**Outdoor heavy-duty flatbed transport AGV**

**Who needs it and why**
- We build vehicles to order for steel and precast yards. Their diesel trucks wait for drivers, and cannot turn in the storage lanes.
- The vehicle carries stock without a driver, outdoors and into halls. A crane or forklift loads it.

**Load**
- 25 t, with its centre up to 200 mm off the deck's middle, along and across.
- Loads reach 5 m long, 2.2 m wide and 1.2 m high. They are not lashed, and slide at about 2 m/s².
- A remote operator must see the load's whole length.

**Size**
- At most 7 m long, 2.9 m wide and 2.6 m high under way.
- Deck no higher than 0.95 m.
- At most 10 t empty; the yard crane lifts it.

**Driving**
- 8 km/h laden on the level; 5% ramps laden.
- Drives sideways and turns on the spot.
- Crosses 20 mm steps; 140 mm ground clearance.
- Four hours on a charge: a third laden, a third empty, a third standing.

**Site**
- Rain and dust, up to 40 °C. Electrics to IP65.
- Chargers give 160 A at 96 V nominal.
- Satellite correction data come by radio; stations have floor tags and magnets.
- People walk in the yard: ISO 3691-4 applies.

**Service**
- Tyres and batteries are changed in the yard with hand tools and a forklift.

**Volume and cost**
- 30 a year.
- Build cost up to €220,000 each; tooling up to €20,000 in all.

# The design

**What one corner carries**

My first estimate of the vehicle's mass is 8 t, but adding up the pieces comes nearer 9 t, so I size for 34 t laden. With four supports 3,850 mm apart along and 1,600 mm across, the load's offset puts 25 × (0.5 + 200/3,850) × (0.5 + 200/1,600) = 8.6 t of payload on one corner. With its share of the vehicle that is 10.9 t, or 107 kN.

At 2% rolling resistance, the level asks 34,000 × 9.81 × 0.02 = 6.7 kN and the 5% ramp 23.3 kN.

**Four corners that all steer**

Steered knuckles on fixed axles do not reach the 90° that sideways travel needs. Turning on the spot needs atan(1,925/800) = 67°. So each corner is a bogie that swings ±90° under a slewing ring, with stops at ±95°.

One 400 mm wide tyre per corner would scrub when turned at a standstill: 0.7 × 107 kN × 0.4 m / 4 = 7.5 kN m. Two 200 mm tyres that roll in opposite directions need half of that, 3.7 kN m. I take twin 600 x 200 polyurethane wheels, 620 mm apart. Each carries 5.4 t of its rated 7 t.

The steering servo gives 4.8 N m through 360:1 and an 18 to 90 tooth mesh, 1,800:1 in all. At 75% efficiency that is 6.5 kN m, at 10°/s. With both wheels locked the tyres would ask 0.7 × 107 × 0.31 = 23 kN m, above its 13 kN m peak, so each wheel has its own motor and turns with the steering.

**Motors inside the axle**

Two 4 kW gearmotors lie back to back in a turned S355 housing. Each gives 985 N m at the wheel, so eight give 8 × 985 / 0.3 = 26.3 kN. Motors outboard of the wheels would widen the swing; here they take no room beyond the tyres.

A closed housing traps heat. Its bores fit the stators within 0.1 mm, filled with heat paste, and 28 turned grooves form fins outside. At the fins' roots the wall is 12 mm. A tyre's 53 kN at a lever of 177 mm makes about 23 MPa there. The fins set the ground clearance: 300 − 142 = 158 mm.

Leads plug in through the housing's wall, so a gearmotor slides out without them. Spindles (42CrMo4) and hubs (ductile iron) are sand-cast and turned. At 240 of each a year, two patterns are planned; with the welding jigs, they have yet to be priced against the €20,000.

**Springs for 9 t and for 34 t**

A rigid frame on four corners would leave one unloaded at a step. A steel spring would have to take the change from about 18 to 102 kN, and at 1 kN/mm that alone uses the whole 80 mm of travel. So a hydraulic cylinder stands over each axle, with two gas accumulators on its head, and a pump restores the height.

The bore is 100 mm: 102 kN over 7,854 mm² is 130 bar, against 160 bar from the pump and 250 bar at the relief valve. No two cylinders are linked, so all four resist roll. The cylinder stands in the ring's 330 mm bore, which keeps the stack low and the deck at 820 mm. The axle also rocks ±4° to share load between its tyres.

**A frame between the swinging bogies**

Deep girders along the sides would be cut by the wheel wells. A bogie sweeps √(410² + 300²) = 508 mm, which leaves 32 mm beside a girder whose face lies 260 mm from the centreline. So two box girders, 498 mm deep, run down the middle with a cable tunnel between them.

A short 25 t load at mid-span makes 245 kN × 3.85 m / 4 = 236 kN m. The load's centre may lie 200 mm out, just beyond a girder at 185 mm. Without counting on the boxes' torsional stiffness, that girder takes 104% of it, 246 kN m (I = 471 × 10⁶ mm⁴), at 130 MPa. At each bogie, two 12 mm cross plates carry 107 kN × 0.54 m = 58 kN m at about 58 MPa beside the girder. Across the tunnel's cable windows the end plate sees about 76 MPa.

The frame's load path is S355 plate and tube, cut and welded. That needs jigs but no dies, and one bogie design serves four times. The ring seats are milled after welding, because weld distortion would bind the rings. The 8 mm deck plates lie on bearers. Over each bogie the clear span is 540 mm, so an 8 mm doubler is welded beneath.

A load 2.2 m wide at the full offset reaches 1,300 mm from the middle, 50 mm past the deck's side. Lifting lugs fixed at that edge would stop it at an offset of 147 mm. So each lug is bolted to a welded seat that ends 5 mm below the deck's top, and comes off after craning. Two of the four lugs may have to lift all 10 t, 49 kN each. With slings 30° off upright, the worst of a lug's four M16 bolts then sees about 20 kN of shear; one of class 8.8 bears 60 kN.

**Seeing over the load**

A load's top stands at 2,020 mm. An arch 2,040 mm high lifts the two satellite antennas above it, 1,040 mm apart for heading. Separate posts would sway apart: 10 mm of difference is 0.55° of heading. The arch is a welded box that also carries the leads.

A fixed camera under the 2.6 m limit would see the far end of a load at about 6°. A bought rack lift raises one by 450 mm when the vehicle stands, which gives 8°, and lowers it for halls.

Lidars and safety scanners stand on the chamfered corners. Stop buttons, contact bumpers and scanners act through a two-channel safety controller. Motors brake at up to 1.5 m/s², but I count on their peak torque only up to 1,500 rpm, or 4 km/h. That is 8 × 1,750 N m × 3.74 rad/s = 52 kW. At 10 km/h, fully laden, the same power gives only (18.8 + 6.7) / 34 = 0.75 m/s² on the level, and about 0.26 down a 5% ramp. So the measured stopping distance must set the scanners' fields and the speed on ramps. Once the vehicle stands, the spring brakes close.

**Energy**

At 8 km/h the drives draw about 17.5 kW laden and 4.6 kW empty. Over the brief's duty, with 1.2 kW for controls, that averages 8.6 kW; I plan for 10. Six lithium iron phosphate modules in two boxes hold 49.9 kWh and weigh 360 kg. Lead-acid at 35 Wh/kg would weigh 1.4 t and bring the vehicle to the 10 t limit.

**Lines across a turning joint**

Hose and cables cross each steering joint in flat bows between two clamps, on a polypropylene sheet above the ring's bolts. Thin leads may bend more tightly than one thick cable, so each motor has four of 8 mm, good for R60 in motion. I estimate R94 at full lock.

Two rows of trays in the tunnel keep most power and signal cables apart. Tunnel, bays and wheel wells drain; cabinets, arch and boxes are sealed.

**Assembly and service**

The frame is welded, milled and painted. Complete bogies are bolted up from below, then boxes and mounting plates slide in, then come arch, skirts and deck, and last the lifting lugs.

For an inner tyre, the deck plate above, one steering stop and the line clamp come off, and the bogie turns that wheel to the skirt opening. With the side panels, rub rail and mid skirt off, a battery is drawn out by its runners' eyes onto a fork.

**Check against the brief**

- Payload and offset: tyres, cylinders, girders and cross plates hold by the static sums above. All else in the load's path, such as deck, slewing rings and their plates, yokes, rockers, pins, spindles and wheel bearings, has to be worked out and then tested, and so has the welds' fatigue.
- Load size: met with the lifting lugs off; 5.7 m of deck is free behind the mast, and a load 2.2 m wide passes over the lugs' seats at the full offset. The model shows the lugs on, as for craning. The camera's view is to be tested.
- Size: met at 6,140 mm long, about 2,610 mm wide over the corner brackets, and 2,387 mm high with the suspension fully out. Deck: met, 820 mm at mid-travel and 860 mm at most.
- Mass: not shown yet. The estimate of 9 t leaves 1 t for the deck stops, which have to be added in; to be weighed.
- Craning: the lugs' bolts hold by the sum above; lugs, seats and welds are to be calculated and proof-loaded.
- Speed: met, 3,800 rpm / 42 gives 10 km/h, and at 8 the level asks 14.8 of the motors' 32 kW. Ramp: met, 26.3 against 23.3 kN.
- Sideways travel and turning on the spot: met, ±90°.
- Clearance: met, 158 mm.
- 20 mm steps: missed from a standstill, laden and square on. The front wheels ask 180 kN × 0.108 m = 19 kN m; all eight motors' peak gives 13.5. The gearmotors must grow, or the buyer must say whether a run-up will do; that is to be tested. I estimate 237 bar in the heaviest corner, close to the 250 bar relief. Braking adds to it, so larger accumulators have to be worked out.
- Four hours: met by calculation, 34 of 49.9 kWh.
- Unlashed load: met in a controlled stop on the level, at 1.5 m/s². Down a 5% ramp a lighter load feels 2.0, with no margin, so the controller must brake more gently there. It must also slow down for curves: 8 km/h at a 2.5 m radius gives 2.0 too. Missed if the supply fails: the brakes give about 45 kN at once, and payloads under some 16 t may slide. Before release the deck needs removable stops set against the load on all four sides, since the vehicle also drives sideways; beside a 2.2 m load at the full offset they stand outside the deck, and must keep the vehicle within 2.9 m. Their strength, and a height that keeps narrow loads from tipping over them, have to be worked out from those 45 kN, and setting them costs time at each loading.
- IP65 and ISO 3691-4, with the stopping distance: to be tested.
- 40 °C: to be tested. I estimate 86 °C at the axle housing after an hour at full rating; above 130 °C in the winding the current is cut back.
- Chargers: the socket takes their 160 A, but the charge fuse is rated no higher; its heating in the closed box at 40 °C has to be worked out.
- Correction data and floor tags: met by the radio antenna and the floor readers.
- Tyre and battery change: met, though a deck plate must come off for an inner tyre, and side panels, rub rail and mid skirt for a battery.
- Cost: not costed; both the €220,000 and the €20,000 have to be checked before release. Laser-cut weldments, four equal bogies, bought drives and only two casting patterns serve it.

A tight spot stays open: about 8 mm between tyre and yoke at full bump and rock. A motor lead may also brush the yoke there, and if it chafes through, it can short and burn. So a woven polyester sleeve, 1 mm thick, wraps each motor's four leads from their last clamp to the plug. Before release it is to be tested for wear over the full travel and rock; if it wears through, the leads need a guide that holds them off the yoke. Like the cables' ties, the sleeves are not drawn. The model doesn't have the deck stops yet.

design.py (build123d, millimetres) builds the pieces and their assembly, and ends with product, the parts list, where each made piece names the folder of its shop programs. Part 1 of 6:

FILE: design.py
"""Outdoor heavy-duty flatbed AGV for 25 t: a welded frame on four steered, sprung twin-wheel bogies, with a sensor arch.

x runs across, y from the front wall backward, z up from the floor. Upright plates are sketched at their true heights.
"""
from functools import cache
from math import acos, atan2, copysign, cos, degrees, hypot, pi, radians, sin, tan

from build123d import *


# ---- Body
WIDTH, LENGTH, DECK, BOTTOM = 2500, 6000, 820, 260
MIDDLE = LENGTH / 2
SKIRT_T, WALL_T, WALL_R, DECK_T, FLOOR_T = 3, 8, 10, 8, 4  # thicknesses
HALF = WIDTH / 2 - SKIRT_T
CORNER, CAP, CAP_H, CAP_R = 120, 130, 60, 45
BASE = BOTTOM + FLOOR_T
UNDER_DECK = DECK - DECK_T

# ---- Frame
RAIL_W, BEARER_W, RAIL_H, RAIL_WALL, TAPPED_WALL = 180, 160, 50, 6, 8
GRID = UNDER_DECK - RAIL_H
GIRDER_IN, GIRDER_OUT, WEB_T, FLANGE_T, BULKHEAD_T = 110, 260, 8, 20, 12
GIRDER_X, GIRDER_GAP = (GIRDER_IN + GIRDER_OUT) / 2, GIRDER_OUT - GIRDER_IN - 2 * WEB_T
BOGIE_X, BOGIE_Y, WELL = 800, 1075, 545
WELL_FRONT, WELL_BACK = BOGIE_Y - WELL, BOGIE_Y + WELL
BULKHEAD_Y, OUTRIGGER_Y = WELL_FRONT - BULKHEAD_T / 2, WELL_BACK + BULKHEAD_T / 2
BACK_WALL = WELL_FRONT - BULKHEAD_T
GIRDER_L = LENGTH - 2 * WELL_FRONT
STATIONS = (OUTRIGGER_Y, MIDDLE, LENGTH - OUTRIGGER_Y)
DIAPHRAGMS = (BOGIE_Y, OUTRIGGER_Y, 2350, MIDDLE, LENGTH - 2350, LENGTH - OUTRIGGER_Y, LENGTH - BOGIE_Y)
FIELD, BAY_PITCH = 540, 325  # the clear span over a bogie, and the cross members' pitch over the bays
CROSS_MEMBERS = (*(BOGIE_Y + s * (FIELD + BEARER_W) / 2 for s in (-1, 1)), *(DIAPHRAGMS[2] + k * BAY_PITCH for k in (-1, 0, 1)))
PACKER_T, PACKER_L, CENTRE_BEARER_W = 20, 200, 40
PORT_OFF, PORT_W, PORT_H, PORT_WALL, TRUNK_Z = 370, 400, 100, 5, 490
TUNNEL_W, TRAY_Z, TRAY_W, TRAY_X, LOOM_Z = 196, 455, 88, 45, 650
TRANSIT_SIZE, TRANSIT_Z, TRANSIT_T = (220, 270), 568, 12
TRANSIT_SCREWS = [(u, v) for u in (-80, 80) for v in (-125, 30, 125)]
BREATHERS = [(-1100, 440), (1100, 440)]
PARTITION_X, PAD_T, SEAT, TRAY_T, VENT, BAY_DRAIN = 205, 25, 2, 2, 9, 40
SILL_W, SILL_H, SILL_WALL, SILL_START, BAY_BEARER_W, TUBE_CAP_T = 60, 40, 6, 135, 30, 4
SILL_Z, SILL_TOP = BASE + SILL_H / 2, BASE + SILL_H
BAY_L = MIDDLE - WELL_BACK - 1.5 * BULKHEAD_T
BAY_Y = WELL_BACK + BULKHEAD_T + BAY_L / 2
CORNER_PLATE_X, CORNER_PLATE_Y, ROOF_FRONT = 830, 270, 440

# ---- Deck
DECK_START, DECK_ROW, DECK_IN, DECK_OUT, STRIP_W, DECK_GAP = 400, 1300, 55, 1090, 60, 3
DECK_LINES = [DECK_START + k * DECK_ROW for k in range(5)]
DECK_X, END_PLATE = (DECK_IN + DECK_OUT) / 2, DECK_START + STRIP_W / 2
DECK_SCREW_OFF = 58
DECK_SCREWS = [(x, s * (DECK_ROW / 2 - DECK_SCREW_OFF)) for s in (-1, 1) for x in (-440, 0, 440)]
DECK_EYES, STRIP_GAP = [(0, -500), (0, 500)], 1  # plugged M12 threads for eye bolts
DOUBLER_IN, DOUBLER_OUT = 135, 1062
LUG_W, LUG_T, LUG_LOW, LUG_EYE = 280, 20, 737, 845
LUG_SEAT_T, LUG_SEAT_TOP, LUG_BOLTS = 25, DECK - 5, [(u, 765) for u in (-115, -60, 60, 115)]

# ---- Sides
SKIRT_JOINT, OPENING_LOW, OPENING_HIGH, OPENING_TOP = 1690, 820, 390, 650
SKIRT_SCREW_Z = (330, 560)
END_SILL_SCREW, SILL_SCREWS = 170, (1750, 2360)
PANEL_PITCH, PANEL_W, PANEL_H, PANEL_Z, SEAM = 640, 580, 384, 512, 2
PANELS = [MIDDLE + (k - 1.5) * PANEL_PITCH for k in range(4)]
PANEL_SCREWS = [(u, v) for u in (-200, 200) for v in (-171, 171)]
RUB_T, RUB_H, RUB_R, RUB_START, RUB_GAP, RUB_HOLE = 20, 50, 3, 45, 150, 10
RUB_Z, RUB_SCREW_Z = DECK - RUB_H / 2, GRID + RAIL_H / 2
END_RUB_L, END_RUB_Y = BOGIE_Y - RUB_GAP - RUB_START, (BOGIE_Y - RUB_GAP + RUB_START) / 2
END_RUB_SCREWS, MID_RUB_SCREWS = (-190, 190), (-1660, -1000, -340, 340, 1000, 1660)
RUB_SCREW_Y = [e + s * (END_RUB_Y + u) for e, s in ((0, 1), (LENGTH, -1)) for u in END_RUB_SCREWS] + [MIDDLE + u for u in MID_RUB_SCREWS]
STOP_AT, MARKER_AT, REFLECTOR_AT = (235, 690), (235, 515), (1545, 305)
CHARGE_V, CHARGE_SCREWS = -32, [(u, v) for u in (-62, 62) for v in (-85, 85)]

# ---- Ends
DOOR_X, DOOR_Z, DOOR_W, DOOR_H, DOOR_T, CENTRE_W = 655, 527, 800, 446, 5, 300
REBATE_T, LIP, DOOR_SWING = 8, 15, 120
GASKET_T, GASKET_W, SPACER_D, SPACER_T = 4.5, 8, 16, 3  # foam, squeezed to its spacers
SPACER_GRIP = 0.97  # a hole in the foam is so much of its spacer, which it keeps from dropping out
RIB_T, RIB_H, RIB_ENDS, RIB_V = 5, 25, (-318, 365), 200
HINGE_X, HINGE_V, HINGE_SCREWS = DOOR_X + DOOR_W / 2, (-155, 155), [(17, -14), (17, 14)]
LOCK_AT, LAMP_AT, LAMP_SCREWS = (-345, 33), (220, 153), [(-116, 0), (116, 0)]
RECESS_AT, RECESS_W, RECESS_H, RECESS_D, PENDANT_AT = (90, -33), 370, 248, 35, (-197, -35)
BUTTONS = [(u, 44 * k) for u in (-152, 152) for k in range(-2, 3)]
SCREEN_CUT, SCREEN_SCREWS = (192, 138), [(u, v) for u in (-103, 103) for v in (-62, 62)]
BUTTON_HOLE, NIPPLE, STEM_HOLE, LEAD_HOLE = 22.3, 12, 12.5, 14  # 22.3: the panel hole of IEC 60947-5-1
NIPPLE_L, NECK, NECK_L, NECK_HOLE = 16, 20, 22, 20.5  # stems M12 x 1, and M20 x 1.5 where a plug must pass
CENTRE_SCREWS, DEPTH_CAMERA_AT = [(u, v) for u in (-130, 130) for v in (-203, 203)], (0, 191)
BUMPER_H, BUMPER_D, BUMPER_SCREWS = 40, 30, (-1000, -600, -100, 100, 600, 1000)
BUMPER_Z = BOTTOM + BUMPER_H / 2
FLOOR_SENSORS, FLOOR_SENSOR_Y, FLOOR_SENSOR_SCREWS = (283, 766), 32, [(-58, 0), (58, 0)]
LIDAR_Z, LIDAR_OUT, LIDAR_BRACKET_SCREWS, SHELF_SCREWS = 604, 75, [(-45, 650), (45, 650)], [(-25, 0), (25, 0)]
SCANNER_Z, SCANNER_BRACKET_SCREWS = 309, [(-32, 343), (32, 343)]
SCANNER_OUT = 105  # its centre lies outside the end wall and the side, so that it sees along both
LIDAR_LEAD, SCANNER_LEAD = (0, 630), (0, 335)
PLUG_BOX_AT, DOME_AT, SONAR_AT, WHIP_AT = (0, 555), (-10, 338), (52, 350), (0, 402)
WING_RIB_AT, WING_RIB_SIZE, WING_REFLECTOR_AT, WING_SONAR_AT = (36, 445), (36, 136), (-35, 628), (-40, 520)

# ---- Arch
ARCH_T, ARCH_BOX, ARCH_FRONT, ARCH_TOP, ARCH_OUT, ARCH_LEAN, ARCH_R = 5, 160, 30, 2040, 1075, 10, 260
FOOT_W, FOOT_D, FOOT_T = 300, 250, 12
ARCH_Y, ARCH_LOW, ARCH_UNDER = ARCH_FRONT + ARCH_BOX / 2, DECK + SPACER_T + FOOT_T, ARCH_TOP - ARCH_BOX
LEG_X, FOOT_Y, LEG_WAY, ARCH_LEAD, FOOT_SPACER_D = 994, 135, 80, 20, 30
DEVICE_CABLE, ARCH_CABLE = 6, 5  # the leads that pass through grommets
HAND_HOLE, ARCH_COVER, LEG_COVER_Z = (200, 90), (240, 130), (1148, 1393)
BEAM_COVER_X, ARCH_COVER_SCREWS = (-520, -200, 200, 520), [(u, v) for u in (-108, 0, 108) for v in (-55, 55)]
HATCH_T, SEAL_T, SQUEEZE = 3, 2, 0.3  # covers, and their flat rubber gaskets
FOOT_BOLTS = [(LEG_X + u, y) for u in (-122, 122) for y in (60, 140, 220)]
GNSS_X, GNSS_RISE, GNSS_SCREWS, GNSS_LEAD, STAND_T = 520, 70, [(-52, 0), (52, 0)], 42, 3
STUBS, SLANT_WHIP_X, WORK_LAMP_X = (-328, -207, 183), 90, 600
HORN_AT, HORN_Z, HORN_SCREWS = (230, 160), 1730, [(-30, 0), (30, 0)]
PEDESTAL_W, PEDESTAL_D, PEDESTAL_H, PEDESTAL_Y = 110, 100, 160, 82
PEDESTAL_SCREWS = [(-66, -35), (-66, 35), (66, -35), (66, 35)]
MAST_Y, MAST_D, MAST_LOW, MAST_HIGH, MAST_STROKE = 230, 32, 1060, 2280, 450
HOUSING_W, HOUSING_FRONT, HOUSING_BACK, HOUSING_LOW, HOUSING_T, MAST_PLATE_T = 100, 100, 280, 1600, 5, 6
HOUSING_SCREWS, HOUSING_NOTCH = [(u, y) for u in (-62, 62) for y in (60, 160)], (60, 36)
MAST_ENTRY, MAST_ENTRY_D, MAST_LEADS = (0, 135), 36, [(0, 126), (6, 146), (-9, 130)]  # of beacon, lift and camera
LIFT_Z, LIFT_SCREWS = 1690, [(y, z) for y in (-60, 25) for z in (-50, 50)]
BEACON_Z, BEACON_Y, BEACON_LEAD, BEACON_SCREWS = 1830, 56, 1858, [(-25, 1848), (25, 1848)]

# ---- Bogie, about its steering axis
TYRE_D, TYRE_W, TYRE_X = 600, 200, 310
AXLE_Z = TYRE_D / 2
STEER, TRAVEL, ROCK = 90, 40, 4
MODULE, RING_TEETH, PINION_TEETH, PINION_W, BACKLASH = 6, 90, 18, 50, 0.4
PINION_Y = MODULE * (RING_TEETH + PINION_TEETH) / 2
STEER_RATIO, WHEEL_RATIO = 360, 42
RING_H, RING_STEP, RING_BORE, RACE_D, RING_PILOT, OUTER_PCD, INNER_PCD = 60, 8, 330, 428, 444, 486, 366
OUTER_BOLTS_N, INNER_BOLTS_N, YOKE_WAIST = 12, 10, 190
RING_TOP = GRID - PAD_T + SEAT
RING_LOW = RING_TOP - RING_H
PLATE_T = 25
YOKE_TOP = RING_LOW + SEAT
YOKE_LOW = YOKE_TOP - PLATE_T
PINION_Z = YOKE_TOP + 3
REDUCER_PILOT, REDUCER_PCD, REDUCER_FLANGE_T = 125, 190, 15  # the pinion passes through the pilot bore
SPLINES, OUTPUT_D, SPLINE_D, SPLINE_W, SPLINE_R = 8, 46, 54, 9, 0.5  # spline 8 x 46 x 54 to ISO 14
ENCODER_PILOT, ENCODER_SQUARE, ENCODER_FLANGE_T = 31.75, 52.4, 7  # square flange of 2.5 inches
GUARD_R, GUARD_T, GUARD_H, GUARD_LEG = 65, 3, 50, 50
NOSE_X, NOSE_Y, STOP_ANGLE, STOP_LOW = 115, 425, 95, 660
STOP_L, STOP_T, STOP_SINK, STOP_SCREWS = 100, 40, 20, [(-25, 0), (25, 0)]
STOP_H, STOP_CENTRE = GRID - PAD_T - STOP_LOW, (NOSE_X + STOP_L / 2, NOSE_Y - 12)
PIN_D, PIN_PLAY, PIN_FLANGE_D, PIN_FLANGE_T, PIN_PCD, PIN_THREAD = 60, 0.05, 104, 10, 82, 20  # pins f7 in H8 bushes
BUSH_D, BUSH_FLANGE_T, AXLE_BUSH_L, PIVOT_BUSH_L = 70, 4, 22, 45
PIVOT_Y, PIVOT_Z, EYE_Z, TRUNNION_Z, PIVOT_TUBE_D = -300, 430, 495, 720, 110
TRUNNION_D, TRUNNION_GRIP, KEEPER_T, KEEPER_SCREWS, PULL_SCREW = 50, 21, 6, [(-42, 30), (42, 30)], (0, 15)
# The lines cross the steering joint side by side, on a slide sheet and a turntable that lie flush above the ring's bolts
SHEET_T, TABLE_T, TABLE_R, TABLE_EDGE, TABLE_SCREW_Y, TABLE_WINDOW = 12, 5, 206, 1, (-25, 25), (2, 105)
SLIDE_Z, FRAME_CLAMP_X, TABLE_CLAMP_X = GRID + SHEET_T, 165, 20
MOTOR_LANE, STEERING_LANE, STROKE_LANE = 18, 36, 45  # from the hose, which lies in the middle
BOW_ANGLE, BOW_FLARE = 62, 0.25  # the hose's bow, and the degrees more for each millimetre of lane
CLAMP_L, CLAMP_W, CLAMP_H, CLAMP_T, CLAMP_SCREWS = 30, 104, 21.5, 3, [(0, -70), (0, 70)]
MOTOR_LEAD, LEAD_PITCH, MOTOR_BEND = 8, 9, 70  # four chain-rated leads to each traction motor; they may flex at 7.5 diameters
LEAD_SQUARE = [(u * LEAD_PITCH / 2, v * LEAD_PITCH / 2) for u in (-1, 1) for v in (-1, 1)]
INSERT_W, INSERT_H, INSERT_SQUEEZE = 20, 22, 0.5  # the rubber block that holds them in each clamp
ROCKER_IN, ROCKER_T, BLOCK_T, BLOCK_H, END_PLAY = 65, 40, 50, 120, 0.5
ROCKER_OUT = ROCKER_IN + ROCKER_T
CHEEK_IN = ROCKER_OUT + BUSH_FLANGE_T + END_PLAY
CHEEK_OUT = CHEEK_IN + PLATE_T
LOOP_Z, LOOP_WALL, LOOP_JAW, LOOP_SLOT = 624, 5, 13, 2 * (INSERT_W - INSERT_SQUEEZE)  # the clamp of the suspension loops, on the outboard cheek
LOOP_X = [CHEEK_IN - LOOP_SLOT / 2 + s * INSERT_W / 2 for s in (1, -1)]  # of the rear and of the front loop
LOOP_SCREWS, LOOP_THREAD = [(u, (INSERT_H + LOOP_JAW) / 2) for u in (-8, 8)], 12
TIE_Y, TIE_H = -245, 96
AXLE_D, AXLE_BORE, AXLE_HALF, AXLE_FLAT, AXLE_PILOT, AXLE_PCD = 260, 200, 265, 122, 202, 232
FIN_D, FIN_ROOT, FIN_T, FIN_GAP, FIN_EDGE, FIN_GROOVES = 284, 224, 3, 6, 0.5, 14  # the eye pin's flange passes over the fins
FIN_START, FIN_SHALLOW = 130, 230  # from the middle: clear of the rocker at full rock; where the wall stays whole for the spindle's screws
BLOCK_Y = AXLE_FLAT + BUSH_FLANGE_T + END_PLAY
FLAT_L, PLUG_ANGLE, PLUG_SEAT, PLUG_FLAT_L, PLUG_HOLE, PLUG_SCREWS = 150, 52, 127, 90, 36, [(0, -29), (0, 29)]
ARCH_CLEAR = AXLE_D / 2 / cos(radians(ROCK)) + ROCKER_OUT * tan(radians(ROCK))

# ---- Wheel end, measured outward from the axle housing's end face
GEARMOTOR_D, GEARMOTOR_PCD = 190, 160
STATOR_D = AXLE_BORE - 0.1  # its bare shell slips into an H8 seat, and heat paste fills the fit, so that the finned axle housing cools it
SHAFT_MODULE, SHAFT_TEETH, SHAFT_PLAY = 1.5, 27, 0.12  # involute spline
SPINDLE_FLANGE, SEAL_AT, SEAL_W, SEAL_D = 22, 25, 10, 90
BEARING_D, BEARING_OD, BEARING_W, CUP_W, BEARING_GAP = 75, 115, 31, 25.5, 24  # taper roller bearing 33015
INNER_BEARING = SEAL_AT + SEAL_W
OUTER_BEARING = INNER_BEARING + BEARING_W + BEARING_GAP
NUT_AT = OUTER_BEARING + BEARING_W
SPINDLE_END, HUB_END = NUT_AT + 15, NUT_AT + 17
HUB_FLANGE_AT, WHEEL_FACE, HUB_FLANGE_D, DISC_T = 65, 87, 250, 14
WHEEL_PCD, WHEEL_BORE = 205, 161  # wheel fixing 6 x M20 on 205, bore 161
CAP_T, CAP_D, CAP_PCD, COVER_T, SOCKET_DEPTH = 25, 156, 137, 3, 30
DOWEL_D, DOWEL_L = 10, 40
DOWEL_DEPTH = DOWEL_L - CAP_T + 2

# ---- Battery and power boxes, hydraulics, mounting plates
BOX_X, BOX_W, BOX_L, BOX_H, BOX_T, LID_T, LID_H = 710, 760, 880, 290, 3, 2, 20
FLANGE_W, BOX_FLANGE_T, LID_PLAY, LID_SCREW_OFF, LID_SPACER_D = 30, 6, 3, 16, 12
BOX_DRAIN, BURST_VENT_Z = (202, 340), 200
SKID_OFF, SKID_T, SKID_BOLT, SKID_END = 400, 15, 400, 420
RUNNER_H, RUNNER_W, RUNNER_EYE = 50, 25, 450  # a fork enters between a battery's runners
CATCH_L, CATCH_PLAY = 60, 0.5
BOX_LOW, BATTERY_LOW = SILL_TOP + SKID_T, SILL_TOP + RUNNER_H
SLOTS = (285, 100, -85, -270)
MODULE_H, POLE_OFF, SENSE_AT = 220, 340, (55, 0)
BOX_BOLTS = [(SKID_BOLT, v) for v in (-SKID_OFF, SKID_OFF)]
POWER_PLATE_SCREWS = [(u, v) for u in (SLOTS[0], SLOTS[-1]) for v in (-SKID_OFF, SKID_OFF)]
FLOOR_LAYER, SIGNAL_Z, BRANCH_Z, BATTERY_Z = 466, 482, 487, 512  # the cables' layers in the tunnel and its ports
GLAND_D, GLAND_L, CHARGE_GLAND_U = 32, 12, 100  # glands M32 x 1.5
CONNECTOR_SIZE, CONNECTOR_CUT, CONNECTOR_SCREWS = (140, 72), (106, 44), [(u, v) for u in (-62, 62) for v in (-28, 28)]
ENTRY_V, ENTRY_SIZE, ENTRY_CUT, ENTRY_SCREWS = -260, (280, 126), (240, 90), [(u, v) for u in (-130, 130) for v in (-53, 53)]
HATCH_V, HATCH_Z, HATCH_CUT, HATCH_SIZE = (-240, 100), 478, (190, 160), (220, 190)
HATCH_SCREWS = [(u, v) for u in (-102, 0, 102) for v in (-87, 0, 87) if u or v]
ISOLATOR_V, ISOLATOR_D, ISOLATOR_SCREWS = PANELS[3] - LENGTH + BAY_Y, 64, [(-48, 0), (48, 0)]
PLATE_Z, MOUNT_T, MOUNT_SIZE = 525, 10, (740, 400)
MOUNT_SCREWS = [(u, v) for u in (-352, 352) for v in (-182, 182)]
BOARD_SIZE, BOARD_HOLES, STANDOFF = (110, 80), [(u, v) for u in (-50, 50) for v in (-35, 35)], 10
BOARDS_AT = [(125, -120), (255, -120)]
CENTRE_UNIT_Z = 365
# Bought units: width, height, depth, screw, sockets on the face (u, v, diameter), cooling ribs
UNITS = {
    "Traction controller": (180, 260, 70, 6, [(-45, 90, 30), (0, 90, 30), (45, 90, 14), (0, -90, 32), *((u, -90, 14) for u in (-45, 45, -70, 70)), (70, 90, 14)], 7),
    "Steering drive": (110, 200, 65, 5, [(-22, 60, 20), (22, 60, 14), (-22, -60, 16), (22, -60, 16)], 4),
    "Fuse block": (230, 80, 50, 5, [(80, 0, 32), (40, 0, 32), (-25, 0, 16), (5, 0, 16), (-92, 0, 26), (-60, 0, 26)], 0),
    "Towing relay": (110, 80, 50, 5, [(u, 0, 14) for u in (20, 40, -40, -20, 0)], 0),
    "Navigation computer": (220, 170, 65, 5, [(u, -45, 14) for u in (-80, -48, -16, 16, 48, 80)], 9),
    "Vehicle controller": (220, 130, 70, 5, [(u, v, 14) for v in (-28, 0, 28) for u in (-84, -56, -28, 0, 28, 56, 84)], 0),
    "Safety controller": (178, 130, 85, 5, [*((u, v, 14) for v in (-28, 0, 28) for u in (-70, -42, -14, 14, 42)), (70, 0, 14)], 0),
    "Safety relay": (110, 72, 50, 5, [(u, 0, 14) for u in (-40, -20, 0, 20, 40)], 0),
    "Satellite receiver": (130, 120, 45, 5, [(u, 0, 14) for u in (-48, -24, 0, 24, 48)], 0),
    "Ethernet switch": (120, 150, 65, 5, [(u, v, 14) for v in (-32, 0, 32) for u in (-42, -14, 14, 42)], 0),
    "Router": (110, 120, 45, 5, [(-30, 18, 10), (0, 18, 10), (30, 18, 10), (-20, -18, 14), (20, -18, 14)], 0),
    "Remote receiver": (90, 120, 45, 5, [(-20, 18, 10), (20, 18, 10), (-20, -18, 14), (20, -18, 14)], 0),
    "Terminal block": (130, 120, 45, 5, [(u, v, 16) for v in (-26, 0, 26) for u in (-42, -14, 14, 42)], 0),
    "Lidar interface": (110, 72, 35, 5, [(u, 0, 14) for u in (-30, 0, 30)], 0),
    "Inertial unit": (170, 130, 55, 5, [(0, 0, 14)], 0),
    "Rear safety module": (170, 130, 55, 5, [(u, v, 12) for v in (-33, -11, 11, 33) for u in (-65, -39, -13, 13, 39, 65)], 0),
    "Battery bar": (130, 200, 45, 6, [*((-35, v, 27) for v in (-45, -15, 15, 45)), (30, -55, 36), (30, -10, 36), (30, 30, 20), (30, 58, 14)], 0),
    "Main fuse": (110, 190, 45, 6, [(0, 58, 34), (0, -58, 34), (38, 45, 20), (-38, 45, 14)], 0),
    "Auxiliary fuse": (70, 110, 40, 5, [(0, 18, 14), (0, -18, 14)], 0),
    "Charge fuse": (70, 110, 40, 5, [(0, 18, 20), (0, -18, 20)], 0),
    "Charge contactor": (100, 110, 50, 5, [(28, 18, 20), (-28, 18, 20), (0, -16, 30), (-34, -18, 12)], 0),
    "Contactor": (130, 150, 55, 6, [(35, 0, 36), (-35, 0, 36), (0, -38, 12)], 0),
    "Precharge unit": (130, 110, 45, 5, [(35, 15, 14), (35, -15, 14), (-35, -15, 12)], 0),
    "Branch fuse box": (150, 260, 50, 6, [*((-45, v, 24) for v in (0, 26, 52, 78)), (-45, -30, 22), (40, 85, 36), (40, -85, 36)], 0),
    "Converter": (200, 240, 55, 6, [(-70, -80, 16), (70, -80, 20), (0, -80, 16)], 8),
}
CONTROLS = {"Navigation computer": [(-215, 85)], "Vehicle controller": [(20, 105)], "Safety controller": [(239, 105)], "Satellite receiver": [(-265, -100)],
            "Ethernet switch": [(-125, -100)], "Router": [(5, -100)], "Remote receiver": [(120, -100)], "Terminal block": [(250, -100)],
            "Lidar interface": [(20, 0)], "Safety relay": [(200, 0)]}
DRIVES = {"Traction controller": [(-240, 50), (-45, 50)], "Steering drive": [(125, 75), (255, 75)], "Fuse block": [(-205, -140)], "Towing relay": [(-15, -140)]}
SWITCHGEAR = {"Battery bar": [(-190, -315)], "Main fuse": [(150, 190)], "Contactor": [(280, 90), (110, -70)], "Precharge unit": [(-40, 20)], "Branch fuse box": [(265, -240)],
              "Converter": [(-220, 230)], "Auxiliary fuse": [(300, -48)], "Charge fuse": [(220, -48)], "Charge contactor": [(CHARGE_GLAND_U, -310)]}
PUMP_AT, PUMP_SCREWS = (60, 170), [(u, v) for u in (-250, 250) for v in (-150, 150)]
VALVES_AT, VALVE_SCREWS, VALVE_H = (-150, -220), [(u, v) for u in (-170, 170) for v in (-132, 132)], 60
VALVE_PORTS = [(-150, v) for v in (-75, -25, 25, 75)]

# ---- Threads: pitch, clearance hole, hexagon key, head diameter
PITCH = {3: 0.5, 4: 0.7, 5: 0.8, 6: 1, 8: 1.25, 10: 1.5, 12: 1.75, 16: 2, 20: 2.5}
CLEAR = {3: 3.4, 4: 4.5, 5: 5.5, 6: 6.6, 8: 9, 10: 11, 12: 13.5, 16: 17.5, 20: 22}
KEY = {3: 2.5, 4: 3, 5: 4, 6: 5, 8: 6, 10: 8, 12: 10, 16: 14}
HEAD = {3: 5.5, 4: 7, 5: 8.5, 6: 10, 8: 13, 10: 16, 12: 18, 16: 24, 20: 30}
UP, DOWN = (Align.CENTER, Align.CENTER, Align.MIN), (Align.CENTER, Align.CENTER, Align.MAX)
CUT = Mode.SUBTRACT


# ======== Features that many pieces share
def polar(r, angle):
    return r * cos(radians(angle)), r * sin(radians(angle))


def circle_of(d, count, start=0):
    return [polar(d / 2, start + 360 * k / count) for k in range(count)]


def moved(points, by):
    return [(u + by[0], v + by[1]) for u, v in points]


def twinned(points):
    """The points and their mirror images."""
    return [(s * u, v) for s in (1, -1) for u, v in points]


def level(points, z=0):
    return [Pos(u, v, z) for u, v in points]


def across(x, y, z=0):
    """An upright plane that faces forward."""
    return Plane((x, y, z), (1, 0, 0), (0, -1, 0)).location


def along(x, y, z=0):
    """An upright plane that faces +x."""
    return Plane((x, y, z), (0, 1, 0), (1, 0, 0)).location


def outline(*corners, mode=Mode.ADD):
    """A polygon in the open sketch; a corner (x, y, r) is rounded."""
    with BuildSketch(mode=Mode.PRIVATE) as shape:
        add(Face(Wire.make_polygon([c[:2] for c in corners])))
        for x, y, r in (c for c in corners if len(c) > 2):
            fillet(shape.vertices().sort_by_distance((x, y, 0))[0], r)
    face = shape.sketch.face()
    add(face if face.normal_at().Z > 0 else -face, mode=mode)


def holes(d, points):
    with Locations(*points):
        Circle(d / 2, mode=CUT)


def windows(w, h, r, points):
    with Locations(*points):
        RectangleRounded(w, h, r, mode=CUT)


def round_window(d, left, right, r):
    """The part of a circle that lies between two x, with round corners."""
    with BuildSketch(mode=Mode.PRIVATE) as shape:
        Circle(d / 2)
        with Locations(((left + right) / 2, 0)):
            Rectangle(right - left, 2 * d, mode=Mode.INTERSECT)
        fillet(shape.vertices(), r)
    add(shape.sketch, mode=CUT)


def drill(d, depth, places):
    with Locations(*places):
        Cylinder(d / 2, depth, align=DOWN, mode=CUT)


def blind_thread(d, depth, places):
    drill(d, depth, places)
    drill(round(d - PITCH[d], 1), depth + 2 * PITCH[d], places)


def countersink(d, places):
    """For the head of ISO 10642."""
    with Locations(*places):
        Cone(d / 2, 1.12 * d, 0.62 * d, align=DOWN, mode=CUT)


def boss(d, height, places):
    with Locations(*places):
        Cylinder(d / 2, height, align=UP)


def nipple(d=NIPPLE, length=NIPPLE_L, at=(0, 0)):
    """The hollow threaded stem by which a small device is fixed, and through which its lead runs."""
    boss(d, length, [Pos(*at, -length)])


def broken(profile):
    """A turned profile with its chamfers written out: a corner (r, z, c) is broken by c."""
    points = []
    for before, here, after in zip(profile[-1:] + profile[:-1], profile, profile[1:] + profile[:1]):
        if len(here) == 2:
            points.append(here)
            continue
        for other in (before, after):
            share = here[2] / hypot(other[0] - here[0], other[1] - here[1])
            points.append((here[0] + (other[0] - here[0]) * share, here[1] + (other[1] - here[1]) * share))
    return points


def half_section(profile):
    with BuildSketch(Plane.XZ) as section:
        outline(*broken(profile))
    return section.sketch


def strip(points, t, r, plane=Plane.XY):
    """The section of a sheet that lies left of a line through the points, bent to the inside radius r."""
    line = [Vector(p) for p in points]
    ways = [(b - a).normalized() for a, b in zip(line, line[1:])]
    left = [Vector(-w.Y, w.X) for w in ways]
    near, far = [points[0]], [tuple(line[0] + left[0] * t)[:2]]
    for k in range(1, len(line) - 1):
        outer = ways[k - 1].cross(ways[k]).Z > 0
        behind = line[k] + (left[k - 1] + left[k]) * (t / (1 + left[k - 1].dot(left[k])))
        near.append((*points[k], r + t * outer))
        far.append((behind.X, behind.Y, r + t * (not outer)))
    with BuildSketch(plane) as section:
        outline(*near, points[-1], tuple(line[-1] + left[-1] * t)[:2], *far[::-1])
    return section.sketch


def box_section(w, h, wall, plane=Plane.YZ):
    with BuildSketch(plane) as section:
        RectangleRounded(w, h, 1.5 * wall)
        RectangleRounded(w - 2 * wall, h - 2 * wall, 0.5 * wall, mode=CUT)
    return section.sketch


def pan(w, l, h, t):
    """A folded pan with its underside on z = 0; the corners are closed by a weld."""
    bend = 2 * t
    Box(w - 2 * bend, l - 2 * bend, t, align=UP)
    for span, width, turn in ((w, l, 0), (l, w, 90), (w, l, 180), (l, w, 270)):
        plane = Plane(Plane.XZ.location).rotated((0, 0, turn))
        extrude(strip([(span / 2 - bend - 1, 0), (span / 2, 0), (span / 2, h)], t, t, plane), width / 2 - bend, both=True)
        with Locations(Rot(0, 0, turn) * Pos(span / 2 - t / 2, 0, bend + t)):
            Box(t, width - 2 * t - 1, h - bend - t, align=UP)


def gear(teeth, backlash=0.0, hobbed=False, module=MODULE, height=1):
    """Involute teeth of 20 degrees, one tooth on +x. Hobbed roots have the fillet that the hob's tip leaves."""
    pitch, pressure, step = module * teeth / 2, radians(20), 360 / teeth
    base, tip, root, corner = pitch * cos(pressure), pitch + height * module, pitch - 1.25 * module, 0.2 * module
    involute = lambda a: tan(a) - a
    on_flank = lambda r: (r, degrees((pi / 2 - backlash / module) / teeth + involute(pressure) - involute(acos(min(base / r, 1)))))

    def on_fillet(share):
        depth = 1.25 * module - corner
        offset, w = pi * module / 4 + backlash / 2 - depth * tan(pressure) - corner / cos(pressure), share * depth / tan(pressure)
        x, y = pitch - depth * (1 + corner / hypot(depth, w)), w * (1 + corner / hypot(depth, w))
        return hypot(x, y), step / 2 - degrees(atan2(y, x) - (w - offset) / pitch)

    if hobbed:
        curves = [[on_fillet((k / 6) ** 2 * 0.8) for k in range(7)]]
        curves.append([curves[0][-1], *(on_flank(r) for r in (pitch - 0.4 * module, pitch, pitch + 0.3 * module, pitch + 0.65 * module, tip))])
    else:
        curves = [[on_flank(r) for r in (root, pitch, tip)]]
    foot, land, edges = curves[0][0][1], curves[-1][-1][1], []
    for middle in (k * step for k in range(teeth)):
        for points in ([polar(r, middle + side * angle) for r, angle in curve] for side in (-1, 1) for curve in curves):
            edges.append(Edge.make_spline([Vector(p) for p in points]) if hobbed else Edge.make_three_point_arc(*points))
        edges.append(Edge.make_three_point_arc(*(polar(tip, middle + s * land) for s in (-1, 0, 1))))
        edges.append(Edge.make_three_point_arc(*(polar(root, middle + angle) for angle in (foot, step / 2, step - foot))))
    face = Face(Wire.combine(edges)[0])
    return face if face.normal_at().Z > 0 else -face


# ======== Frame
FRAME_H, FRAME_Z = GRID - BASE, (GRID + BASE) / 2
PORTS = [(-PORT_OFF, TRUNK_Z), (PORT_OFF, TRUNK_Z)]


def unit_screws(name):
    """Heavy units have a screw at each corner, light ones at two."""
    w, h, _, d = UNITS[name][:4]
    u, v = w / 2 - 12, h / 2 - 9
    return [(-u, -v), (u, v), (-u, v), (u, -v)][:4 if w * h > 40000 else 2]


def make_girder_web():
    with BuildPart() as web:
        with BuildSketch():
            with Locations((0, FRAME_Z)):
                Rectangle(GIRDER_L, FRAME_H)
            windows(PORT_W + 0.4, PORT_H + 0.4, 7.5, PORTS)
        extrude(amount=WEB_T / 2, both=True)
    return web.part


def make_girder_flange():
    with BuildPart() as flange:
        with BuildSketch():
            Rectangle(GIRDER_GAP, GIRDER_L)
            holes(20, [(0, -MIDDLE + WELL_FRONT + 100), (0, MIDDLE - WELL_FRONT - 100)])  # vents and drains
        extrude(amount=FLANGE_T / 2, both=True)
    return flange.part


def make_top_flange():
    with BuildPart() as flange:
        add(make_girder_flange())
        blind_thread(6, 14, level([p for s in (-1, 1) for p in moved(CLAMP_SCREWS, (FRAME_CLAMP_X - GIRDER_X, s * (MIDDLE - BOGIE_Y)))], FLANGE_T / 2))
    return flange.part


def make_diaphragm():
    with BuildPart() as plate:
        with BuildSketch() as sketch:
            Rectangle(GIRDER_GAP, FRAME_H - 2 * FLANGE_T)
            chamfer(sketch.vertices(), 20)  # snipes clear the long welds
        extrude(amount=WEB_T / 2, both=True)
    return plate.part


PORT_L = GIRDER_OUT - GIRDER_IN


def make_port_sleeve():
    with BuildPart() as sleeve:
        extrude(box_section(PORT_W, PORT_H, PORT_WALL), PORT_L / 2, both=True)
    return sleeve.part


def tunnel_window():
    windows(TUNNEL_W, 120, 6, [(0, TRAY_Z + 60)])


def skirt_threads(x, side):
    blind_thread(6, 14, [Pos(x, z, 0) * Rot(0, 90 * side, 0) for z in SKIRT_SCREW_Z])


def make_end_bulkhead():
    with BuildPart() as plate:
        with BuildSketch():
            with Locations((0, FRAME_Z)):
                Rectangle(2 * HALF, FRAME_H)
            tunnel_window()
            windows(TUNNEL_W, 60, 6, [(0, LOOM_Z)])
            holes(8, twinned(moved(MOUNT_SCREWS, (DOOR_X, PLATE_Z))))
            holes(5, moved(unit_screws("Inertial unit"), (0, CENTRE_UNIT_Z)) + moved(TRANSIT_SCREWS, (0, TRANSIT_Z)))
        extrude(amount=BULKHEAD_T / 2, both=True)
        for side in (-1, 1):
            skirt_threads(side * HALF, side)
    return plate.part


OUTRIGGER_L = HALF - GIRDER_OUT


def make_outrigger():
    with BuildPart() as plate:
        with BuildSketch():
            with Locations((OUTRIGGER_L / 2, FRAME_Z)):
                Rectangle(OUTRIGGER_L, FRAME_H)
        extrude(amount=BULKHEAD_T / 2, both=True)
        skirt_threads(OUTRIGGER_L, 1)
    return plate.part


def make_tunnel_web():
    with BuildPart() as plate:
        with BuildSketch():
            with Locations((0, FRAME_Z)):
                Rectangle(2 * GIRDER_IN, FRAME_H)
            tunnel_window()
        extrude(amount=BULKHEAD_T / 2, both=True)
    return plate.part


TRAY_L, END_TRAY_L = MIDDLE - OUTRIGGER_Y - 2, OUTRIGGER_Y - BULKHEAD_Y - 1  # from web to web; they end outside the cabinet's seal


def make_cable_tray(length=TRAY_L):
    with BuildPart() as tray:
        section = strip([(-TRAY_W / 2, 18), (-TRAY_W / 2, 0), (TRAY_W / 2, 0), (TRAY_W / 2, 18)], TRAY_T, TRAY_T, Plane.XZ)
        extrude(section, length / 2, both=True)
        drill(16, TRAY_T, level([(0, (length / 2 - 40) * k / 2) for k in range(-2, 3)], TRAY_T))  # drains
    return tray.part


def make_end_tray():
    return make_cable_tray(END_TRAY_L)


PAD_SEAT, PAD_DRAINS = OUTER_PCD + 44, twinned([(200, -480), (200, 480)])
STOP_THREADS = twinned([tuple(Vector(at).rotate(Axis.Z, -STOP_ANGLE))[:2] for at in moved(STOP_SCREWS, STOP_CENTRE)])
OUTER_BOLTS, INNER_BOLTS = circle_of(OUTER_PCD, OUTER_BOLTS_N, 15), circle_of(INNER_PCD, INNER_BOLTS_N, 18)


def make_right_pad(hand=1):
    """Seen from below; the ring's seat and pilot bore are milled after welding."""
    with BuildPart() as pad:
        with BuildSketch():
            with Locations((hand * ((HALF + GIRDER_OUT) / 2 - BOGIE_X), 0)):
                Rectangle(OUTRIGGER_L, 2 * WELL)
            holes(RING_PILOT, [(0, 0)])
            holes(CLEAR[16], OUTER_BOLTS)
            holes(16, STOP_THREADS)
            holes(VENT, PAD_DRAINS)
        extrude(amount=-PAD_T)
        drill(PAD_SEAT, SEAT, [Pos()])
    return pad.part


def make_left_pad():
    return make_right_pad(-1)


def make_steering_stop():
    """The yoke's nose meets its end. With one stop off and the turntable's clamp open, the bogie turns its inner wheel to the skirt opening."""
    with BuildPart() as stop:
        Box(STOP_L, STOP_T, STOP_H, align=DOWN)
        drill(CLEAR[16], STOP_H, level(STOP_SCREWS))
        drill(HEAD[16] + 2, STOP_SINK, level(STOP_SCREWS))
    return stop.part


def flat_bar(length, w, h):
    with BuildPart() as piece:
        Box(length, w, h)
    return piece.part


def make_deck_packer():
    """Carries a deck plate's inner edge on the girder; the bogie's lines pass between two of them."""
    return flat_bar(PACKER_L, PACKER_T, RAIL_H)


def make_centre_bearer():
    return flat_bar(FIELD, CENTRE_BEARER_W, RAIL_H)


def make_skid_catch():
    """Holds down the inboard end of a skid, so that the boxes come out from the side."""
    return deck_strip(CATCH_L, CATCH_L, BULKHEAD_T)


def make_cabinet_roof():
    """Leads the rain that passes the deck's joints over the bulkhead."""
    return deck_strip(2 * HALF, BACK_WALL - ROOF_FRONT, FLOOR_T)


def make_partition():
    front, roof = WALL_T + REBATE_T, GRID - FLOOR_T
    with BuildPart() as plate:
        with BuildSketch():
            outline((front, BASE), (BACK_WALL, BASE), (BACK_WALL, roof), (ROOF_FRONT - 1, roof), (ROOF_FRONT - 1, GRID), (front, GRID))
            windows(360, 400, 40, [(255, 510)])
        extrude(amount=BULKHEAD_T / 2, both=True)
    return plate.part


def make_end_floor():
    inset, notch = WALL_T * tan(radians(22.5)) + 1, WALL_T * sin(radians(45)) + 0.5
    with BuildPart() as floor:
        with BuildSketch():
            side = [(HALF - CORNER - inset, WALL_T, 8), (HALF - notch, CORNER + notch), (HALF, CORNER + notch), (HALF, WELL_FRONT)]
            outline(*side, *[(-c[0], *c[1:]) for c in side[::-1]])
            for x in FLOOR_SENSORS:
                holes(4, moved(FLOOR_SENSOR_SCREWS, (x, FLOOR_SENSOR_Y)))
                holes(16, [(x, FLOOR_SENSOR_Y)])
            holes(STEM_HOLE, BREATHERS)
        extrude(amount=FLOOR_T)
    return floor.part


def make_bay_floor():
    with BuildPart() as floor:
        with BuildSketch():
            outline((GIRDER_OUT - 10, WELL_BACK - BAY_Y), (HALF, WELL_BACK - BAY_Y), (HALF, MIDDLE - 1 - BAY_Y), (GIRDER_OUT - 10, MIDDLE - 1 - BAY_Y))
            holes(BAY_DRAIN, [(BOX_X, v) for v in (-600, 0, 600)])  # they drain the bay, and air it
        extrude(amount=FLOOR_T / 2, both=True)
    return floor.part


def make_tunnel_floor():
    with BuildPart() as floor:
        with BuildSketch():
            Rectangle(2 * GIRDER_IN + 20, GIRDER_L - 2)
            holes(12, [(0, 700 * k + 350) for k in range(-3, 3)])  # drains
        extrude(amount=FLOOR_T)
    return floor.part


def side_threads(d, w, wall, spots):
    """Tapped holes in the wall of a tube that faces -y."""
    drill(d, wall + 1, [across(u, -w / 2) for u in spots])


def make_sill():
    with BuildPart() as sill:
        extrude(box_section(SILL_W, SILL_H, SILL_WALL), BAY_L / 2, both=True)
        side_threads(6, SILL_W, SILL_WALL, [y - BAY_Y for y in SILL_SCREWS])
    return sill.part


END_SILL_L, END_SILL_Y = BACK_WALL - SILL_START, (BACK_WALL + SILL_START) / 2


def make_end_sill():
    with BuildPart() as sill:
        extrude(box_section(SILL_W, SILL_H, SILL_WALL), END_SILL_L / 2, both=True)
        side_threads(6, SILL_W, SILL_WALL, [END_SILL_SCREW - END_SILL_Y])
    return sill.part


BAY_BEARER_L = OUTRIGGER_L - SILL_W
BAY_BEARER_X = GIRDER_OUT + BAY_BEARER_L / 2


def make_bay_bearer():
    with BuildPart() as bearer:
        Box(BAY_BEARER_L, BAY_BEARER_W, SILL_H)
        blind_thread(8, 17, [Pos(BOX_X + SKID_BOLT - BAY_BEARER_X, 0, SILL_H / 2)])
    return bearer.part


CROSS_L, EDGE_RAIL_L = 2 * (HALF - RAIL_W), LENGTH - 2 * CORNER_PLATE_Y


def make_cross_member(length=CROSS_L, wall=RAIL_WALL):
    with BuildPart() as member:
        extrude(box_section(BEARER_W, RAIL_H, wall), length / 2, both=True)
        drill(VENT, wall + 1, [Pos(0, 0, -RAIL_H / 2) * Rot(180, 0, 0)])
    return member.part


DECK_COLUMNS = [0, *(s * (DECK_X + u) for s in (-1, 1) for u, v in DECK_SCREWS if v > 0)]


def make_deck_bearer():
    with BuildPart() as member:
        add(make_cross_member(wall=TAPPED_WALL))
        drill(8, TAPPED_WALL + 1, level([(x, s * DECK_SCREW_OFF) for x in DECK_COLUMNS for s in (-1, 1)], RAIL_H / 2))
    return member.part


def make_end_bearer():
    """Its underside is part of the cabinet's ceiling and stays closed; it drains backward, over the cabinet roof."""
    with BuildPart() as member:
        extrude(box_section(BEARER_W, RAIL_H, TAPPED_WALL), CROSS_L / 2, both=True)
        drill(8, TAPPED_WALL + 1, level([(x, DECK_SCREW_OFF) for x in DECK_COLUMNS], RAIL_H / 2))
        drill(VENT, TAPPED_WALL + 1, [Rot(0, 0, 180) * across(x, -BEARER_W / 2, -TAPPED_WALL) for x in (-BOGIE_X, BOGIE_X)])
    return member.part


def make_edge_rail():
    with BuildPart() as rail:
        extrude(box_section(RAIL_W, RAIL_H, TAPPED_WALL), EDGE_RAIL_L / 2, both=True)
        side_threads(8, RAIL_W, TAPPED_WALL, [y - MIDDLE for y in RUB_SCREW_Y])
        drill(VENT, TAPPED_WALL + 1, [Rot(0, 0, 180) * across(y - MIDDLE, -RAIL_W / 2) for y in DECK_LINES])  # into the deck bearers
    return rail.part


def make_end_rail():
    return make_cross_member(2 * CORNER_PLATE_X)


def make_rail_cap():
    """Closes a rail's end below the corner plate."""
    return deck_strip(RAIL_W, RAIL_H - PLATE_T, TUBE_CAP_T)


def make_sill_cap():
    return deck_strip(SILL_W, SILL_H, TUBE_CAP_T)


CAP_LAP = 15


def make_corner_block():
    with BuildPart() as block:
        with BuildSketch():
            outline((-CAP, 0), (0, 0, CAP_R), (0, CAP), (-CAP_LAP, CAP), (-CAP, CAP_LAP))
        extrude(amount=CAP_H / 2, both=True)
    return block.part


def make_corner_plate(arch=False):
    with BuildPart() as plate:
        with BuildSketch():
            outline((CORNER_PLATE_X, WALL_T), (HALF - CAP, WALL_T), (HALF - CAP, CAP_LAP), (HALF - CAP_LAP, CAP), (HALF, CAP),
                    (HALF, CORNER_PLATE_Y), (CORNER_PLATE_X, CORNER_PLATE_Y))
            if arch:
                holes(16, FOOT_BOLTS)
                holes(LEG_WAY, [(LEG_X, ARCH_Y)])
        extrude(amount=PLATE_T / 2, both=True)
    return plate.part


def make_arch_seat():
    return make_corner_plate(arch=True)

# ======== Deck
def make_rear_plate(arch=False):
    with BuildPart() as plate:
        with BuildSketch():
            outline((-HALF, 0, CAP_R), (HALF, 0, CAP_R), (HALF, END_PLATE), (-HALF, END_PLATE))
            if arch:
                holes(CLEAR[16], twinned(FOOT_BOLTS))
                holes(LEG_WAY, twinned([(LEG_X, ARCH_Y)]))
        extrude(amount=DECK_T)
    return plate.part


def make_front_plate():
    return make_rear_plate(arch=True)


def deck_strip(w, l, t=DECK_T):
    with BuildPart() as plate:
        with BuildSketch():
            Rectangle(w, l)
        extrude(amount=t)
    return plate.part


def make_side_strip():
    return deck_strip(HALF - DECK_OUT, LENGTH - 2 * END_PLATE)


STRIP_SCREWS = [(0, y + DECK_ROW / 2 + v - MIDDLE) for y in DECK_LINES[:-1] for u, v in DECK_SCREWS if u == 0]


def make_centre_strip():
    """The lid of the cable tunnel."""
    with BuildPart() as plate:
        add(deck_strip(2 * (DECK_IN - STRIP_GAP), LENGTH - 2 * (END_PLATE + STRIP_GAP)))
        drill(CLEAR[8], DECK_T, level(STRIP_SCREWS, DECK_T))
        countersink(8, level(STRIP_SCREWS, DECK_T))
    return plate.part


def make_cross_strip():
    return deck_strip(DECK_OUT - DECK_IN, STRIP_W)


def make_deck_plate():
    with BuildPart() as plate:
        with BuildSketch():
            RectangleRounded(DECK_OUT - DECK_IN - 2 * DECK_GAP, DECK_ROW - STRIP_W - 2 * DECK_GAP, 6)
            holes(CLEAR[8], DECK_SCREWS)
            holes(12, DECK_EYES)
        extrude(amount=-DECK_T)
        countersink(8, level(DECK_SCREWS))
    return plate.part


def make_deck_doubler():
    """Under the plate that spans a bogie; it is welded round its edge and in its slots, so that both bend as one."""
    with BuildPart() as plate:
        with BuildSketch():
            RectangleRounded(DOUBLER_OUT - DOUBLER_IN, FIELD - 10, 10)
            with GridLocations(150, 150, 6, 3):
                SlotOverall(90, 20, rotation=90, mode=CUT)
        extrude(amount=-DECK_T)
    return plate.part


def make_lug_seat():
    """Stays welded to the deck's edge, below the load."""
    with BuildPart() as seat:
        with BuildSketch():
            with Locations((0, (LUG_LOW + LUG_SEAT_TOP) / 2)):
                Rectangle(LUG_W, LUG_SEAT_TOP - LUG_LOW)
            holes(16, LUG_BOLTS)
        extrude(amount=LUG_SEAT_T / 2, both=True)
    return seat.part


def make_lifting_lug():
    """It comes off after craning, so that a wide load may reach past the deck's side."""
    with BuildPart() as lug:
        with BuildSketch():
            side = [(LUG_W / 2, LUG_LOW, 10), (LUG_W / 2, DECK - 10, 10), (52, DECK - 10, 20), (52, LUG_EYE + 50, 50)]
            outline(*side, *[(-c[0], *c[1:]) for c in side[::-1]])
            holes(54, [(0, LUG_EYE)])
            holes(CLEAR[16], LUG_BOLTS)
        extrude(amount=LUG_T / 2, both=True)
    return lug.part


# ======== Sides
END_SKIRT_SCREWS = [(y, z) for y in (BULKHEAD_Y, OUTRIGGER_Y) for z in SKIRT_SCREW_Z] + [(END_SILL_SCREW, SILL_Z)]
MID_SKIRT_SCREWS = twinned([(MIDDLE - y, SILL_Z) for y in SILL_SCREWS]) + [(0, z) for z in SKIRT_SCREW_Z]


def make_end_skirt():
    notch = LUG_W / 2 + 8
    with BuildPart() as skirt:
        with BuildSketch():
            outline((CORNER, BOTTOM), (BOGIE_Y - OPENING_LOW / 2, BOTTOM, 10), (BOGIE_Y - OPENING_LOW / 2 + 65, 510, 80),
                    (BOGIE_Y - OPENING_HIGH / 2, OPENING_TOP, 80), (BOGIE_Y + OPENING_HIGH / 2, OPENING_TOP, 80),
                    (BOGIE_Y + OPENING_LOW / 2 - 65, 510, 80), (BOGIE_Y + OPENING_LOW / 2, BOTTOM, 10), (SKIRT_JOINT - 1, BOTTOM), (SKIRT_JOINT - 1, DECK),
                    (BOGIE_Y + notch, DECK), (BOGIE_Y + notch, LUG_LOW - 8, 12), (BOGIE_Y - notch, LUG_LOW - 8, 12), (BOGIE_Y - notch, DECK), (CORNER, DECK))
            holes(RUB_HOLE, [(y, RUB_SCREW_Z) for y in RUB_SCREW_Y if y < SKIRT_JOINT])
            holes(7.5, END_SKIRT_SCREWS)
            holes(BUTTON_HOLE, [STOP_AT])
            holes(STEM_HOLE, [MARKER_AT, REFLECTOR_AT])
        extrude(amount=SKIRT_T / 2, both=True)
    return skirt.part


def make_mid_skirt():
    with BuildPart() as skirt:
        with BuildSketch():
            with Locations((0, (DECK + BOTTOM) / 2)):
                Rectangle(LENGTH - 2 * SKIRT_JOINT - 2, DECK - BOTTOM)
            windows(PANEL_W, PANEL_H, 10, [(y - MIDDLE, PANEL_Z) for y in PANELS])
            holes(RUB_HOLE, [(u, RUB_SCREW_Z) for u in MID_RUB_SCREWS if abs(u) < MIDDLE - SKIRT_JOINT])
            holes(7.5, MID_SKIRT_SCREWS)
        extrude(amount=SKIRT_T / 2, both=True)
    return skirt.part


def make_panel_strip():
    with BuildPart() as plate:
        with BuildSketch():
            RectangleRounded(2 * PANEL_PITCH - 24, 70, 4)
            holes(8, twinned([(PANEL_PITCH / 2 + u, 0) for u, v in PANEL_SCREWS if v > 0]))
        extrude(amount=REBATE_T / 2, both=True)
    return plate.part


def make_side_panel(charge=False, isolator=False):
    with BuildPart() as panel:
        with BuildSketch():
            RectangleRounded(PANEL_W - 2 * SEAM, PANEL_H - 2 * SEAM, 8)
            holes(CLEAR[8], PANEL_SCREWS)
            if charge:
                windows(102, 122, 8, [(0, CHARGE_V)])
                holes(CLEAR[5], moved(CHARGE_SCREWS, (0, CHARGE_V)))
            if isolator:
                holes(ISOLATOR_D + 3, [(0, TRUNK_Z - PANEL_Z)])
        extrude(amount=-SKIRT_T)
    return panel.part


def make_charge_panel():
    return make_side_panel(charge=True)


def make_isolator_panel():
    return make_side_panel(isolator=True)


MID_RUB_L = LENGTH - 2 * (BOGIE_Y + RUB_GAP)


def rub_rail(length, screws):
    with BuildPart() as rail:
        with BuildSketch(Plane.YZ):
            RectangleRounded(RUB_H, RUB_T, RUB_R)
        extrude(amount=length / 2, both=True)
        places = level([(u, RUB_SCREW_Z - RUB_Z) for u in screws], RUB_T / 2)
        drill(RUB_HOLE, RUB_T, places)
        countersink(8, places)
    return rail.part


def make_end_rub_rail():
    return rub_rail(END_RUB_L, END_RUB_SCREWS)


def make_mid_rub_rail():
    return rub_rail(MID_RUB_L, MID_RUB_SCREWS)


# ======== Ends
RIGHT_WING = Plane((HALF - CORNER / 2, CORNER / 2, 0), (1, 1, 0), (1, -1, 0)).location
LEFT_WING = Plane((CORNER / 2 - HALF, CORNER / 2, 0), (1, -1, 0), (-1, -1, 0)).location
DOORS = twinned([(DOOR_X, DOOR_Z)])


def make_end_wall():
    with BuildPart() as wall:
        section = strip([(-HALF, CORNER), (CORNER - HALF, 0), (HALF - CORNER, 0), (HALF, CORNER)], WALL_T, WALL_R, Plane.XY.offset(BOTTOM))
        extrude(section, UNDER_DECK - BOTTOM)
        with BuildSketch(Plane.XZ):
            with Locations(*DOORS):
                RectangleRounded(DOOR_W, DOOR_H, 8)
            with Locations((0, DOOR_Z)):
                RectangleRounded(CENTRE_W, DOOR_H, 8)
            with Locations(*twinned([(HALF, UNDER_DECK)])):
                Rectangle(2 * CAP, 2 * CAP_H)  # room for the corner blocks
        extrude(amount=-2 * CORNER, mode=CUT)
        drill(5, WALL_T, [across(u, 0, v) for dv in HINGE_V for u, v in twinned(moved(HINGE_SCREWS, (HINGE_X, DOOR_Z + dv)))])
        drill(CLEAR[8], WALL_T, [across(u, 0, BUMPER_Z) for u in BUMPER_SCREWS])
        drill(LEAD_HOLE, WALL_T, [across(0, 0, BUMPER_Z)])
        for wing, screws, lead, stems, necks in ((RIGHT_WING, LIDAR_BRACKET_SCREWS, LIDAR_LEAD, [SONAR_AT], [PLUG_BOX_AT, DOME_AT]),
                                                 (LEFT_WING, SCANNER_BRACKET_SCREWS, SCANNER_LEAD, [WHIP_AT, WING_REFLECTOR_AT, WING_SONAR_AT], [])):
            for d, spots in ((6, screws), (BRACKET_LEAD, [lead]), (STEM_HOLE, stems), (NECK_HOLE, necks)):
                if spots:
                    drill(d, WALL_T, [wing * p for p in level(spots)])
    return wall.part


def make_wing_rib():
    return deck_strip(*WING_RIB_SIZE, DOOR_T)
